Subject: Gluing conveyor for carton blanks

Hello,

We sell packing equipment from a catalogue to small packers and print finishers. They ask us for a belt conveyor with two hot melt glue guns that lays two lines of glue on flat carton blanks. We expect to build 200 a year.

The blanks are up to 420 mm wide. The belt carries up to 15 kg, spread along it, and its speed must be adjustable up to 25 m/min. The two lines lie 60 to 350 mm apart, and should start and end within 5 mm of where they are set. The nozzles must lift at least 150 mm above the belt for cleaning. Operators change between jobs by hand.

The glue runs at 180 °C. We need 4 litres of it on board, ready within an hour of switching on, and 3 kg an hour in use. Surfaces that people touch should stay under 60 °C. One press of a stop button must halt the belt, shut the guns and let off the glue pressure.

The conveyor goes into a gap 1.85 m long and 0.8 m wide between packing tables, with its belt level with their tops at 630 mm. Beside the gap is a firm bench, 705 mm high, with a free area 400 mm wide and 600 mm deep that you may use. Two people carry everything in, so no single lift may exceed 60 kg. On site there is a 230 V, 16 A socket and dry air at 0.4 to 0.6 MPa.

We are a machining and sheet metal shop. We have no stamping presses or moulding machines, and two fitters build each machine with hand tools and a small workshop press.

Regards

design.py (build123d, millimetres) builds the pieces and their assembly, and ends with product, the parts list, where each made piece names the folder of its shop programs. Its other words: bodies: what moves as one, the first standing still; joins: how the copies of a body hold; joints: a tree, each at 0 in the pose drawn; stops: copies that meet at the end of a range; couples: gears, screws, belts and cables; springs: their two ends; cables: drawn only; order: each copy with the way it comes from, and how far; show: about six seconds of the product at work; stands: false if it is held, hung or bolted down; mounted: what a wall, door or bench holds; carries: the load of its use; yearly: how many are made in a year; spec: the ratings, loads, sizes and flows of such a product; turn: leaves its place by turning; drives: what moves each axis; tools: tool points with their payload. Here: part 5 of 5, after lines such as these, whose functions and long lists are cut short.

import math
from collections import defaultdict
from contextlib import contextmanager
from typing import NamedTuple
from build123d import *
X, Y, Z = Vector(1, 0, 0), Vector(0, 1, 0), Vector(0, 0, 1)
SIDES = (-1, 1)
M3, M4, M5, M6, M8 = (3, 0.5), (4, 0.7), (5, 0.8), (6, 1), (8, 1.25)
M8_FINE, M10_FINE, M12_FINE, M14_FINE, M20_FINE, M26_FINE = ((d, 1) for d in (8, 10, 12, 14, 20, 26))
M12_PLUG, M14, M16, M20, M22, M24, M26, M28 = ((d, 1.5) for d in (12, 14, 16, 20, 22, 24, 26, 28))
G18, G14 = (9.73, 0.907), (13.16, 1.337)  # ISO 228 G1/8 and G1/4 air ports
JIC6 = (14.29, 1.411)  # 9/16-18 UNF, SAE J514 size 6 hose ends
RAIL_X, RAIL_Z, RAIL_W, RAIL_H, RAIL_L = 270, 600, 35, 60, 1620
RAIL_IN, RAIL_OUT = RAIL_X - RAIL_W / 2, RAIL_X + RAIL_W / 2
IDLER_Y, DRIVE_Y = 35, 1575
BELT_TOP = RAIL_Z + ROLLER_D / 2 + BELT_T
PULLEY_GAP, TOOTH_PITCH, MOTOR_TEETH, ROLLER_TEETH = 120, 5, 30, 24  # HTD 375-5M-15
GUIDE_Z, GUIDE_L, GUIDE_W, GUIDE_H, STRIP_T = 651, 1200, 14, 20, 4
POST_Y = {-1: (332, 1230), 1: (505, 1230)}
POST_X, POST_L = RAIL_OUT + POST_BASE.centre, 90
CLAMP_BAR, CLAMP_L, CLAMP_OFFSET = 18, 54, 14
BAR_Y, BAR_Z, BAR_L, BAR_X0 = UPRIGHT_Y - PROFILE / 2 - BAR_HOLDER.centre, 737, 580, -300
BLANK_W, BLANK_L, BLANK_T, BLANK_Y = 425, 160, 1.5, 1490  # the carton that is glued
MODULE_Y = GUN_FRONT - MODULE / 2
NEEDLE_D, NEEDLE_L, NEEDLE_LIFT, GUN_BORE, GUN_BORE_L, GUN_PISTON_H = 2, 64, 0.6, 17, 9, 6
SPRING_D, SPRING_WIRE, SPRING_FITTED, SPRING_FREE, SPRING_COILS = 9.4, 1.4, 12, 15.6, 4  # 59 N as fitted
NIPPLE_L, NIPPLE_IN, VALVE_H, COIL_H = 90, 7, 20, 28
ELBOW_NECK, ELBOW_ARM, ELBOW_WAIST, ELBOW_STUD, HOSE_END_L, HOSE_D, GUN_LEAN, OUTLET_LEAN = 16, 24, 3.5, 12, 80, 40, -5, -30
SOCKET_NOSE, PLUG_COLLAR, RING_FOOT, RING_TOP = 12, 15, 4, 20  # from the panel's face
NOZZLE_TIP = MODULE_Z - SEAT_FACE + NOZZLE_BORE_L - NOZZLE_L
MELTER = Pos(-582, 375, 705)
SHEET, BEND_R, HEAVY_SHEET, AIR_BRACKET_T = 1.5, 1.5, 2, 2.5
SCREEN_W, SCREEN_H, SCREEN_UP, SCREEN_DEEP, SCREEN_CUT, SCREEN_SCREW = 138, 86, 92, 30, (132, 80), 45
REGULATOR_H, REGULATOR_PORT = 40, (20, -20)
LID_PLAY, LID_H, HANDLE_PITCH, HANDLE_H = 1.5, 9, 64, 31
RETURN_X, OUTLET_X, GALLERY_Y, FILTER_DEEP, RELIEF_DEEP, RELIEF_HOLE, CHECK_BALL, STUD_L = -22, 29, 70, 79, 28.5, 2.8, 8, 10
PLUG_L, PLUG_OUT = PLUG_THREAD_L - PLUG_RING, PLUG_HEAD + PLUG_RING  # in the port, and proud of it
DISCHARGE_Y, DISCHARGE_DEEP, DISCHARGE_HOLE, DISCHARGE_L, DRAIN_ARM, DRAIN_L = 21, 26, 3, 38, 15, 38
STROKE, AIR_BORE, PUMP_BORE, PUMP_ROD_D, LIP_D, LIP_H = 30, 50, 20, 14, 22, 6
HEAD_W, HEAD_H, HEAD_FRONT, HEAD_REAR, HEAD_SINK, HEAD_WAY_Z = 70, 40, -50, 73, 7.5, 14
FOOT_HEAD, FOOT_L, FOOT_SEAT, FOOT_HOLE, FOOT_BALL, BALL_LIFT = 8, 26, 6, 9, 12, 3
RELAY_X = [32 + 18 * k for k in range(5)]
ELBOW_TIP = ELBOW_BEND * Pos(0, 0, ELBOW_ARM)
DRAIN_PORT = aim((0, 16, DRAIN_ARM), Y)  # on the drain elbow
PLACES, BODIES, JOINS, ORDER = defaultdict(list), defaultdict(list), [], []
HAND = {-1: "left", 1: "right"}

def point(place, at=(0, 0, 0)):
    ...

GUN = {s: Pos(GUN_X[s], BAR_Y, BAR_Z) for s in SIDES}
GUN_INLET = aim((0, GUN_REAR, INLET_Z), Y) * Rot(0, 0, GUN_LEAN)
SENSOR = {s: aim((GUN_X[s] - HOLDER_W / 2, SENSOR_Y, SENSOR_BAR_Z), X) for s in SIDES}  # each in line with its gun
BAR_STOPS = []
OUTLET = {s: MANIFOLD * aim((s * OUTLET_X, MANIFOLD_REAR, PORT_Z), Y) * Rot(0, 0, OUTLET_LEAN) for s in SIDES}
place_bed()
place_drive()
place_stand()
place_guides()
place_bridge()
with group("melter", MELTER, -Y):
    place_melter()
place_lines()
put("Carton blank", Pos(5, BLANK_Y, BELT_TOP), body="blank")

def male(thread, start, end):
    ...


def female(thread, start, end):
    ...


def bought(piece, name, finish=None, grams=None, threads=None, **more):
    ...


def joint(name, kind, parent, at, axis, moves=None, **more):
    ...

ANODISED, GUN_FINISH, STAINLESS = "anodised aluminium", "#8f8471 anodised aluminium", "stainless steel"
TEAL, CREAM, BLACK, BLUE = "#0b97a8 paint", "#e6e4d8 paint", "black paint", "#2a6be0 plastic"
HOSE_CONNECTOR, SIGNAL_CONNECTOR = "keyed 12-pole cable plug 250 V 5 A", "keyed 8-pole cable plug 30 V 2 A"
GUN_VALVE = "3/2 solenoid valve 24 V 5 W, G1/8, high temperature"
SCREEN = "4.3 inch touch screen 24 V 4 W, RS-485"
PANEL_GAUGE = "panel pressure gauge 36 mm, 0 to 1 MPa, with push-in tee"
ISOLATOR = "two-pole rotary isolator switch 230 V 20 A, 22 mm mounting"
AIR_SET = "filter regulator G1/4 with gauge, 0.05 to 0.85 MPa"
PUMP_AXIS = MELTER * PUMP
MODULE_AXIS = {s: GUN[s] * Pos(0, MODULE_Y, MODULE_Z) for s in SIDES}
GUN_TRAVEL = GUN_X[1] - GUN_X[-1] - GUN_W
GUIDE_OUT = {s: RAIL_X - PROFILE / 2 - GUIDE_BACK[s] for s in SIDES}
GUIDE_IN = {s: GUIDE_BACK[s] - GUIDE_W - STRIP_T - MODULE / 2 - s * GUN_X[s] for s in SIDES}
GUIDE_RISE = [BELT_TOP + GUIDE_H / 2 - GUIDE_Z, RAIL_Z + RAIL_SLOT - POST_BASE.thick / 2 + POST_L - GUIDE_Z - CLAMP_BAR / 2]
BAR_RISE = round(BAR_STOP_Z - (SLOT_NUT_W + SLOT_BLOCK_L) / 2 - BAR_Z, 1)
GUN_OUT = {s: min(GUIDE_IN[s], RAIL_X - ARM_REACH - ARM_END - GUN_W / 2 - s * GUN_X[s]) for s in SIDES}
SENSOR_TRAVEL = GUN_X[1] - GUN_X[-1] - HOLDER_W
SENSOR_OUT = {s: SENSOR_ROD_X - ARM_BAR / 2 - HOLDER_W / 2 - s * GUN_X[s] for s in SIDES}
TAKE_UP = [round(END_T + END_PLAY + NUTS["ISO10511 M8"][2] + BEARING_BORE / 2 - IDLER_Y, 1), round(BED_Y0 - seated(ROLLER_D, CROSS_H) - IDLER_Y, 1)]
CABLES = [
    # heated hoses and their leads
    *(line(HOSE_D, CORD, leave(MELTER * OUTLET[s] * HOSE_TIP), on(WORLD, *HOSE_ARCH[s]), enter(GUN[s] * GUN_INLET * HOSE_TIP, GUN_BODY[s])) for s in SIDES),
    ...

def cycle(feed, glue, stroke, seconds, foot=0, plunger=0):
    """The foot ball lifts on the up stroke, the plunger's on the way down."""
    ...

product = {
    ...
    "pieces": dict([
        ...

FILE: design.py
        bought("Seal screw", "hollow lock screw M8x1 x 5", STAINLESS, 1.4, [male(M8_FINE, (0, 0, 0), (0, 0, -5))]),
        bought("Seat ring", "O-ring 7x1.5 FKM", "black rubber", 0.1, material="rubber FKM"),
        bought("Gun piston ring", "O-ring 14x1.5 FKM", "black rubber", 0.2, material="rubber FKM"),
        bought("Port ring", "O-ring 7x2 FKM", "black rubber", 0.2, material="rubber FKM"),
        bought("Feed ring", "O-ring 15x2 FKM", "black rubber", 0.3, material="rubber FKM"),
        bought("Pipe ring", "O-ring 11x2 FKM", "black rubber", 0.2, material="rubber FKM"),
        bought("Boss ring", "O-ring 11.9x1.98 FKM", "black rubber", 0.2, material="rubber FKM"),
        bought("Barrel ring", "O-ring 24x2 FKM", "black rubber", 0.5, material="rubber FKM"),
        bought("Foot ring", "O-ring 22x2 FKM", "black rubber", 0.4, material="rubber FKM"),
        bought("Cylinder ring", "O-ring 47x2 FKM", "black rubber", 0.9, material="rubber FKM"),
        bought("Air piston ring", "O-ring 45x3 FKM", "black rubber", 2.0, material="rubber FKM"),
        bought("Check ball", "BALL 8"),
        bought("Foot ball", "BALL 12"),
        bought("Ball stop pin", "ISO2338 3x20"),
        bought("Port plug", "screw plug DIN 908 M12x1.5 with sealing ring", "zinc steel", 12, [male(M12_PLUG, (0, 0, 0), (0, 0, -PLUG_L))]),
        bought("Discharge valve", "air-piloted pressure discharge valve M12x1.5 with sealing ring, normally open, 100 bar, 230 C", STAINLESS, 110,
               [male(M12_PLUG, (0, 0, 0), (0, 0, -STUD_L)), female(G18, (0, 0, DISCHARGE_L), (0, 0, DISCHARGE_L - 8))]),
        bought("Drain elbow", "adjustable elbow M12x1.5 with sealing ring to G1/4, 100 bar", "brass", 60,
               [male(M12_PLUG, (0, 0, 0), (0, 0, -STUD_L)), female(G14, point(DRAIN_PORT), point(DRAIN_PORT, (0, 0, -10)))]),
        bought("Drain valve", "needle drain valve G1/4 with sealing ring and spout, 100 bar, 230 C", STAINLESS, 75, [male(G14, (0, 0, 0), (0, 0, -8))]),
        bought("Glue filter", "hot melt filter cartridge 200 um, M20x1.5, with sealing ring", STAINLESS, 110, [male(M20, (0, 0, 0), (0, 0, -12))]),
        bought("Tank screen", "stainless mesh strainer 42 x 30", STAINLESS, 15),
        bought("Hose elbow", "adjustable 45 degree elbow, 9/16-18 O-ring boss to JIC 6", "zinc steel", 55, [male(JIC6, (0, 0, -ELBOW_WAIST), (0, 0, -ELBOW_STUD)), male(JIC6, point(ELBOW_TIP), point(ELBOW_TIP, (0, 0, -12)))]),
        bought("Hose end", "end of a heated glue hose, JIC 6 swivel nut, 100 bar", "black plastic", 250, [female(JIC6, (0, 0, -9), (0, 0, 0))], material="stainless steel 304"),  # two of them and the cable between are one bought hose
        bought("Air nipple", "pipe nipple 1/8 x 90", STAINLESS, 32, [male(G18, (0, 0, 0), (0, 0, 9)), male(G18, (0, 0, NIPPLE_L), (0, 0, NIPPLE_L - 9))]),
        bought("Gun valve", GUN_VALVE, "aluminium", 30, [female(G18, (0, 0, 0), (0, 0, NIPPLE_IN + 2))]),
        bought("Valve coil", GUN_VALVE, "black plastic", 55, [female(G18, (0, 0, COIL_H), (0, 0, COIL_H - 8))]),
        bought("Pump valve", "5/2 solenoid valve 24 V 3 W with 6 mm push-in ports and silencers", "aluminium", 120),
        bought("Dump valve", "3/2 solenoid valve 24 V 3 W, normally closed, with 6 mm push-in inlet, twin outlet and silencer", "aluminium", 110),
        bought("Vent fitting", "push-in fitting M5", BLUE, 5, [male(M5, (0, 0, 0), (0, 0, -4))], material="brass C360"),
        bought("Air tee", "push-in swivel tee G1/8, 6 mm", "black plastic", 14, [male(G18, (0, 0, 0), (0, 0, -6))]),
        bought("Air elbow", "push-in swivel elbow G1/8, 6 mm", "black plastic", 11, [male(G18, (0, 0, 0), (0, 0, -6))]),
        bought("Hot air elbow", "brass compression elbow G1/8 for 6 mm PTFE tube, 200 C", "brass", 20, [male(G18, (0, 0, 0), (0, 0, -6))]),
        bought("Regulator elbow", "push-in swivel elbow G1/4, 6 mm", BLUE, 18, [male(G14, (0, 0, 0), (0, 0, -6))]),
        bought("Y branch", "push-in Y connector 6 mm", "black plastic", 9),
        bought("Air inlet", "air coupling plug with push-in elbow 6 mm", "black plastic", 25),
        bought("Lid handle", "bakelite bridge handle, 64 centres, M4 inserts", "black plastic", 25, [female(M4, (s * HANDLE_PITCH / 2, 0, 0), (s * HANDLE_PITCH / 2, 0, 11)) for s in SIDES]),
        bought("Touch screen", SCREEN, "#4a4a4c plastic", 250, [female(M4, (s * SCREEN_SCREW, 0, -SCREEN_DEEP - SHEET), (s * SCREEN_SCREW, 0, -22)) for s in SIDES]),
        bought("Screen glass", SCREEN, "#98a2a8 plastic", 15),
        bought("Status lamp", "LED beacon 24 V 1 W, 22 mm mounting", "#dcd8d0 plastic", 40, [male(M22, (0, 0, 0), (0, 0, -22))]),
        bought("Panel gauge", PANEL_GAUGE, "chrome", 50, [male(M22, (0, 0, 0), (0, 0, -16))]),
        bought("Panel gauge dial", PANEL_GAUGE, "white plastic", 2),
        bought("Isolator", ISOLATOR, "#f5c400 plastic", 90, [male(M22, (0, 0, 0), (0, 0, -36))]),
        bought("Isolator knob", ISOLATOR, "#a81a1a plastic", 10),
        bought("Regulator", AIR_SET, "black paint", 130, [male(M28, (0, 0, 0), (0, 0, 8))] + [female(G14, (0, s * REGULATOR_PORT[0], REGULATOR_PORT[1]), (0, s * 11, REGULATOR_PORT[1])) for s in SIDES]),
        bought("Regulator knob", AIR_SET, BLUE, 15),
        bought("Filter bowl", AIR_SET, "clear", 30),
        bought("Regulator gauge", AIR_SET, "black paint", 45),
        bought("Regulator dial", AIR_SET, "white plastic", 2),
        bought("Cable gland", "GLAND M16", "black plastic"),
        bought("Gun gland", "nickel-plated brass cable gland M12x1.5 with silicone insert, 200 C", "chrome", 14, [male(M12_PLUG, (0, 0, 0), (0, 0, -8))], material="brass C360"),
        bought("Grommet", "silicone grommet for a 16 mm hole", "black rubber", 1, material="silicone"),
        bought("Panel socket", "keyed 12-pole panel socket 250 V 5 A, M22", "zinc steel", 30,
               [male(M22, (0, 0, 0), (0, 0, -14)), male(M20_FINE, (0, 0, SOCKET_NOSE), (0, 0, 3))]),
        bought("Cable plug", HOSE_CONNECTOR, "zinc steel", 30),
        bought("Coupling ring", HOSE_CONNECTOR, "zinc steel", 10, [female(M20_FINE, (0, 0, RING_FOOT), (0, 0, PLUG_COLLAR))]),
        bought("Signal socket", "keyed 8-pole panel socket 30 V 2 A, M16", "zinc steel", 14,
               [male(M16, (0, 0, 0), (0, 0, -14)), male(M14_FINE, (0, 0, SOCKET_NOSE), (0, 0, 3))]),
        bought("Signal plug", SIGNAL_CONNECTOR, "zinc steel", 14),
        bought("Small coupling ring", SIGNAL_CONNECTOR, "zinc steel", 6, [female(M14_FINE, (0, 0, RING_FOOT), (0, 0, PLUG_COLLAR))]),
        bought("Gun connector", "keyed 5-pole cable plug and socket 250 V 3 A", "black plastic", 24),
        bought("Earth lug", "ring terminal M5 for protective earth", "brass", 0.6),
        bought("DIN rail", "DIN rail 35 x 7.5 x 232", "zinc steel", 80),
        bought("Terminal block", "DIN terminal block set, L, N, switched N and PE, 24 A", "grey plastic", 60),
        bought("Breaker", "two-pole circuit breaker 230 V C16", "white plastic", 220),
        bought("Contactor", "modular contactor 230 V 25 A, coil 24 V", "white plastic", 200),
        bought("Power supply", "DIN power supply 230 V to 24 V 1.5 A, fused", "dark grey plastic", 130),
        bought("Heater relay", "DIN solid-state relay 230 V 10 A with fuse and heat sink, input 24 V", "black plastic", 130),
    ]),
    "bodies": BODIES,
    "joins": JOINS,
    "joints": [
        joint("drive roller", "hinge", "frame", (0, DRIVE_Y, RAIL_Z), X),
        joint("motor shaft", "hinge", "frame", (RAIL_OUT, DRIVE_Y, RAIL_Z - PULLEY_GAP), X),
        joint("take-up", "slide", "frame", (0, IDLER_Y, RAIL_Z), Y, "idler axle", range=TAKE_UP),
        joint("idler roller", "hinge", "idler axle", (0, IDLER_Y, RAIL_Z), X),
        *(joint(f"{HAND[s]} take-up screw", "hinge", "frame", (s * RAIL_X, 0, RAIL_Z), Y) for s in SIDES),
        *(joint(f"{HAND[s]} guide height", "slide", "frame", (s * POST_X, POST_Y[s][0], GUIDE_Z), Z, f"{HAND[s]} clamps", range=GUIDE_RISE,
                after={"bar height": 30}, comes_out=True, holds_by=[f"Cross clamp-{2 + s}", f"Guide post-{2 + s}"]) for s in SIDES),  # off the posts, with the crossbar raised
        *(joint(f"{HAND[s]} guide", "slide", f"{HAND[s]} clamps", (s * POST_X, POST_Y[s][0] + s * CLAMP_OFFSET, GUIDE_Z), X * s,
                range=[-GUIDE_IN[s], GUIDE_OUT[s]], holds_by=[f"Cross clamp-{2 + s}", f"Guide rod-{2 + s}"]) for s in SIDES),
        joint("bar height", "slide", "frame", (0, BAR_Y, BAR_Z), Z, "bridge", range=[BELT_TOP - BAR_Z - NOZZLE_TIP, BAR_RISE],
              holds_by=["Bar holder-1", "Upright-1"]),
        *(joint(f"{HAND[s]} gun", "turn-slide", "bridge", point(GUN[s]), X * -s, range={"slide": [-GUN_OUT[s], GUN_TRAVEL], "turn": [-30, 30]},
                holds_by=[f"Gun clamp-{k + 1}", "Crossbar-1"]) for k, s in enumerate(SIDES)),  # the hose, not a stop, ends the tilt
        *(joint(f"{HAND[s]} sensor", "slide", "bridge", point(SENSOR[s]), X * -s, range=[-SENSOR_OUT[s], SENSOR_TRAVEL],
                holds_by=[f"Sensor holder-{k + 1}", "Crossbar-2"]) for k, s in enumerate(SIDES)),
        *(joint(f"{HAND[s]} needle", "slide", f"{HAND[s]} gun", point(MODULE_AXIS[s]), Z, range=[0, NEEDLE_LIFT]) for s in SIDES),
        joint("pump", "slide", "frame", point(PUMP_AXIS), Z, "plunger", range=[0, STROKE]),
        joint("foot ball", "slide", "frame", point(PLACES["Foot ball"][0]), Z, range=[0, BALL_LIFT], holds_by="load"),
        joint("plunger ball", "slide", "plunger", point(PLACES["Check ball"][1]), Z, range=[0, BALL_LIFT], holds_by="load"),
        joint("relief ball", "slide", "frame", point(PLACES["Check ball"][0]), -X, range=[0, 1], holds_by="load"),
        joint("lid", "slide", "frame", point(PLACES["Tank lid"][0]), Z, range=[0, 60], loose=True),
        joint("feed", "slide", "frame", (0, BLANK_Y, BELT_TOP), -Y, "blank", range=[0, 1350], loose=True),  # carried by friction on the belt
    ],
    "stops": [
        {"joint": "bar height", "at": BAR_RISE, "between": ["Slot block-1", BAR_STOPS[0]]},
        {"joint": "pump", "at": 0, "between": ["Air piston-1", "Cylinder base-1"]},  # the switches reverse it 7 mm before each stop
        {"joint": "pump", "at": STROKE, "between": ["Air piston-1", "Cylinder cap-1"]},
        *({"joint": f"{HAND[s]} needle", "at": at, "between": [f"{a}-{k + 1}", f"{b}-{k + 1}"]}
          for k, s in enumerate(SIDES) for at, a, b in ((0, "Needle", "Valve seat"), (NEEDLE_LIFT, "Gun piston", "Module cap"))),
    ],
    "couples": [
        {"follows": "motor shaft", "drive": "drive roller", "between": ["Motor pulley-1", "Roller pulley-1"], "belt": "Timing belt-1"},
        {"follows": "idler roller", "drive": "drive roller", "between": ["Roller tube-2", "Roller tube-1"], "belt": "Belt-1"},
        {"follows": "take-up", "drive": "left take-up screw", "ratio": -M8[1] / 360, "between": ["Idler axle-1", "Take-up screw-1"]},
        {"follows": "right take-up screw", "drive": "take-up", "ratio": -360 / M8[1], "between": ["Take-up screw-2", "Idler axle-1"]},
    ],
    "springs": [
        *({"copy": f"Valve spring-{k + 1}", "from": [f"{HAND[s]} needle", point(PLACES["Valve spring"][k])],
           "to": [f"{HAND[s]} gun", point(PLACES["Valve spring"][k], (0, 0, SPRING_FITTED))]} for k, s in enumerate(SIDES)),
        {"copy": "Valve spring-3", "from": ["relief ball", point(PLACES["Valve spring"][2])],
         "to": ["frame", point(PLACES["Valve spring"][2], (0, 0, SPRING_FITTED))]},
    ],
    "drives": [
        # 0.85 N m at 1350 rpm, through 1:10 at 81% and 30:24
        {"joint": "drive roller", "by": ["Gearmotor-1", "Gearmotor shaft-1"], "rated": 5.5, "peak": 7, "speed": 1010},
        {"joint": "pump", "by": ["Cylinder tube-1", "Air piston-1"], "rated": 900, "peak": 1080, "speed": 60},
        *({"joint": f"{HAND[s]} needle", "by": [f"Gun module-{k + 1}", f"Gun piston-{k + 1}"], "rated": 112, "peak": 134, "speed": 60}
          for k, s in enumerate(SIDES)),
    ],
    "tools": [{"on": f"Nozzle-{k + 1}", "at": point(GUN[s], (0, MODULE_Y, NOZZLE_TIP)), "payload_kg": 0} for k, s in enumerate(SIDES)],
    "order": ORDER,
    "show": [{"move": {**{f"{HAND[s]} {name}": to for s in SIDES for name, to in (("gun.slide", 50), ("sensor", 50), ("guide height", -13.5))},
                       "bar height": -6}, "seconds": 1.2},
             cycle(630, 0, 0, 2.1), cycle(660, 1, 0, 0.1, foot=1), cycle(780, 1, STROKE, 0.5, foot=1), cycle(800, 0, STROKE, 0.1, plunger=1),
             cycle(1350, 0, 0, 1.8)],
    # Rails: 230 V, 10 A from the cord, through isolator and C16 breaker; 24 V, 1.5 A from the power supply (1 A drawn).
    # The contactor feeds the five fused heater relays and, through the side gland, the speed controller and the gear motor (1 A; tacho in its cable).
    # Relay 1: three tank heaters (5.2 A) behind the cut-out. Relays 2 to 5: hoses (1.1 A) and gun heaters (0.75 A), through the two large rear sockets.
    # Gun heater, probe and earth wires run inside the hoses, and on through each gun's cordset to its covered wiring bay.
    # Five Pt1000 probes reach the board's plugs probe, hose_1 and hose_2.
    # Board drivers: relays, lamp, contactor coil (plug stop), two gun valves (0.2 A each, plug signals, through the small rear socket),
    # the pump valve (0.13 A, plug pump), the dump valve (0.13 A, plug air) and the speed controller's run input (plug belt).
    # Board inputs: two part sensors (plug signals), two stroke switches (plug pump), the speed pulses (plug belt) and the stop loop (plug stop).
    # The board runs belt and pump only when all zones are hot, counts the speed pulses from sensor to nozzle, and drops the contactor if a zone overheats.
    # The stop button's loop shares the motor's supply cable; it drops the contactor and the valves' 24 V, as the isolator does: heaters and belt stop,
    # the guns shut, the dump valve vents the pump's air, and the discharge valve, left without air, lets the glue back into the tank.
    # The button's second contact breaks the run core between board and speed controller, so the belt stops even if the contactor welds.
    # Wires in the tank room and on the guns are silicone and glass braid, and the air tubes there are PTFE; "finish" gives only their look
    "cables": CABLES,
    "carries": [{"on": ["Slider bed-1"], "newtons": 150}],
    "spec": {
        "grams": 80000,
        "volts": 230, "watts": 2300,
        "hot": {"Tank heater-1": 200, "Tank heater-2": 200, "Tank heater-3": 200, **{f"Gun heater-{k + 1}": 200 for k in range(4)},
                **{f"Heater relay-{k + 1}": 60 for k in range(len(RELAY_X))}},
        "loads": [{"in": copy, "bar": 100} for copy in ("Pump barrel-1", "Transfer pipe-1", "Manifold-1")] + [{"in": "Cylinder tube-1", "bar": 6}],
        "flows": [
            {"of": "hot melt glue", "bar": 77, "in": point(PUMP_AXIS, (0, 30, HEAD_WAY_Z)), "out": point(MELTER * OUTLET[1]), "bore": 3},
            {"of": "hot melt glue", "bar": 77, "in": point(GUN[1] * GUN_INLET, (0, 0, -15)), "out": point(GUN[1], (0, MODULE_Y, NOZZLE_TIP + 3)),
             "open": {"right needle": NEEDLE_LIFT}, "shut": {"right needle": 0}},
        ],
    },
    "stands": False,  # true of the melter only: the conveyor stands free on its four feet
    "mounted": ["Foot rail-1", "Foot rail-2"],  # bolted to the user's bench
}
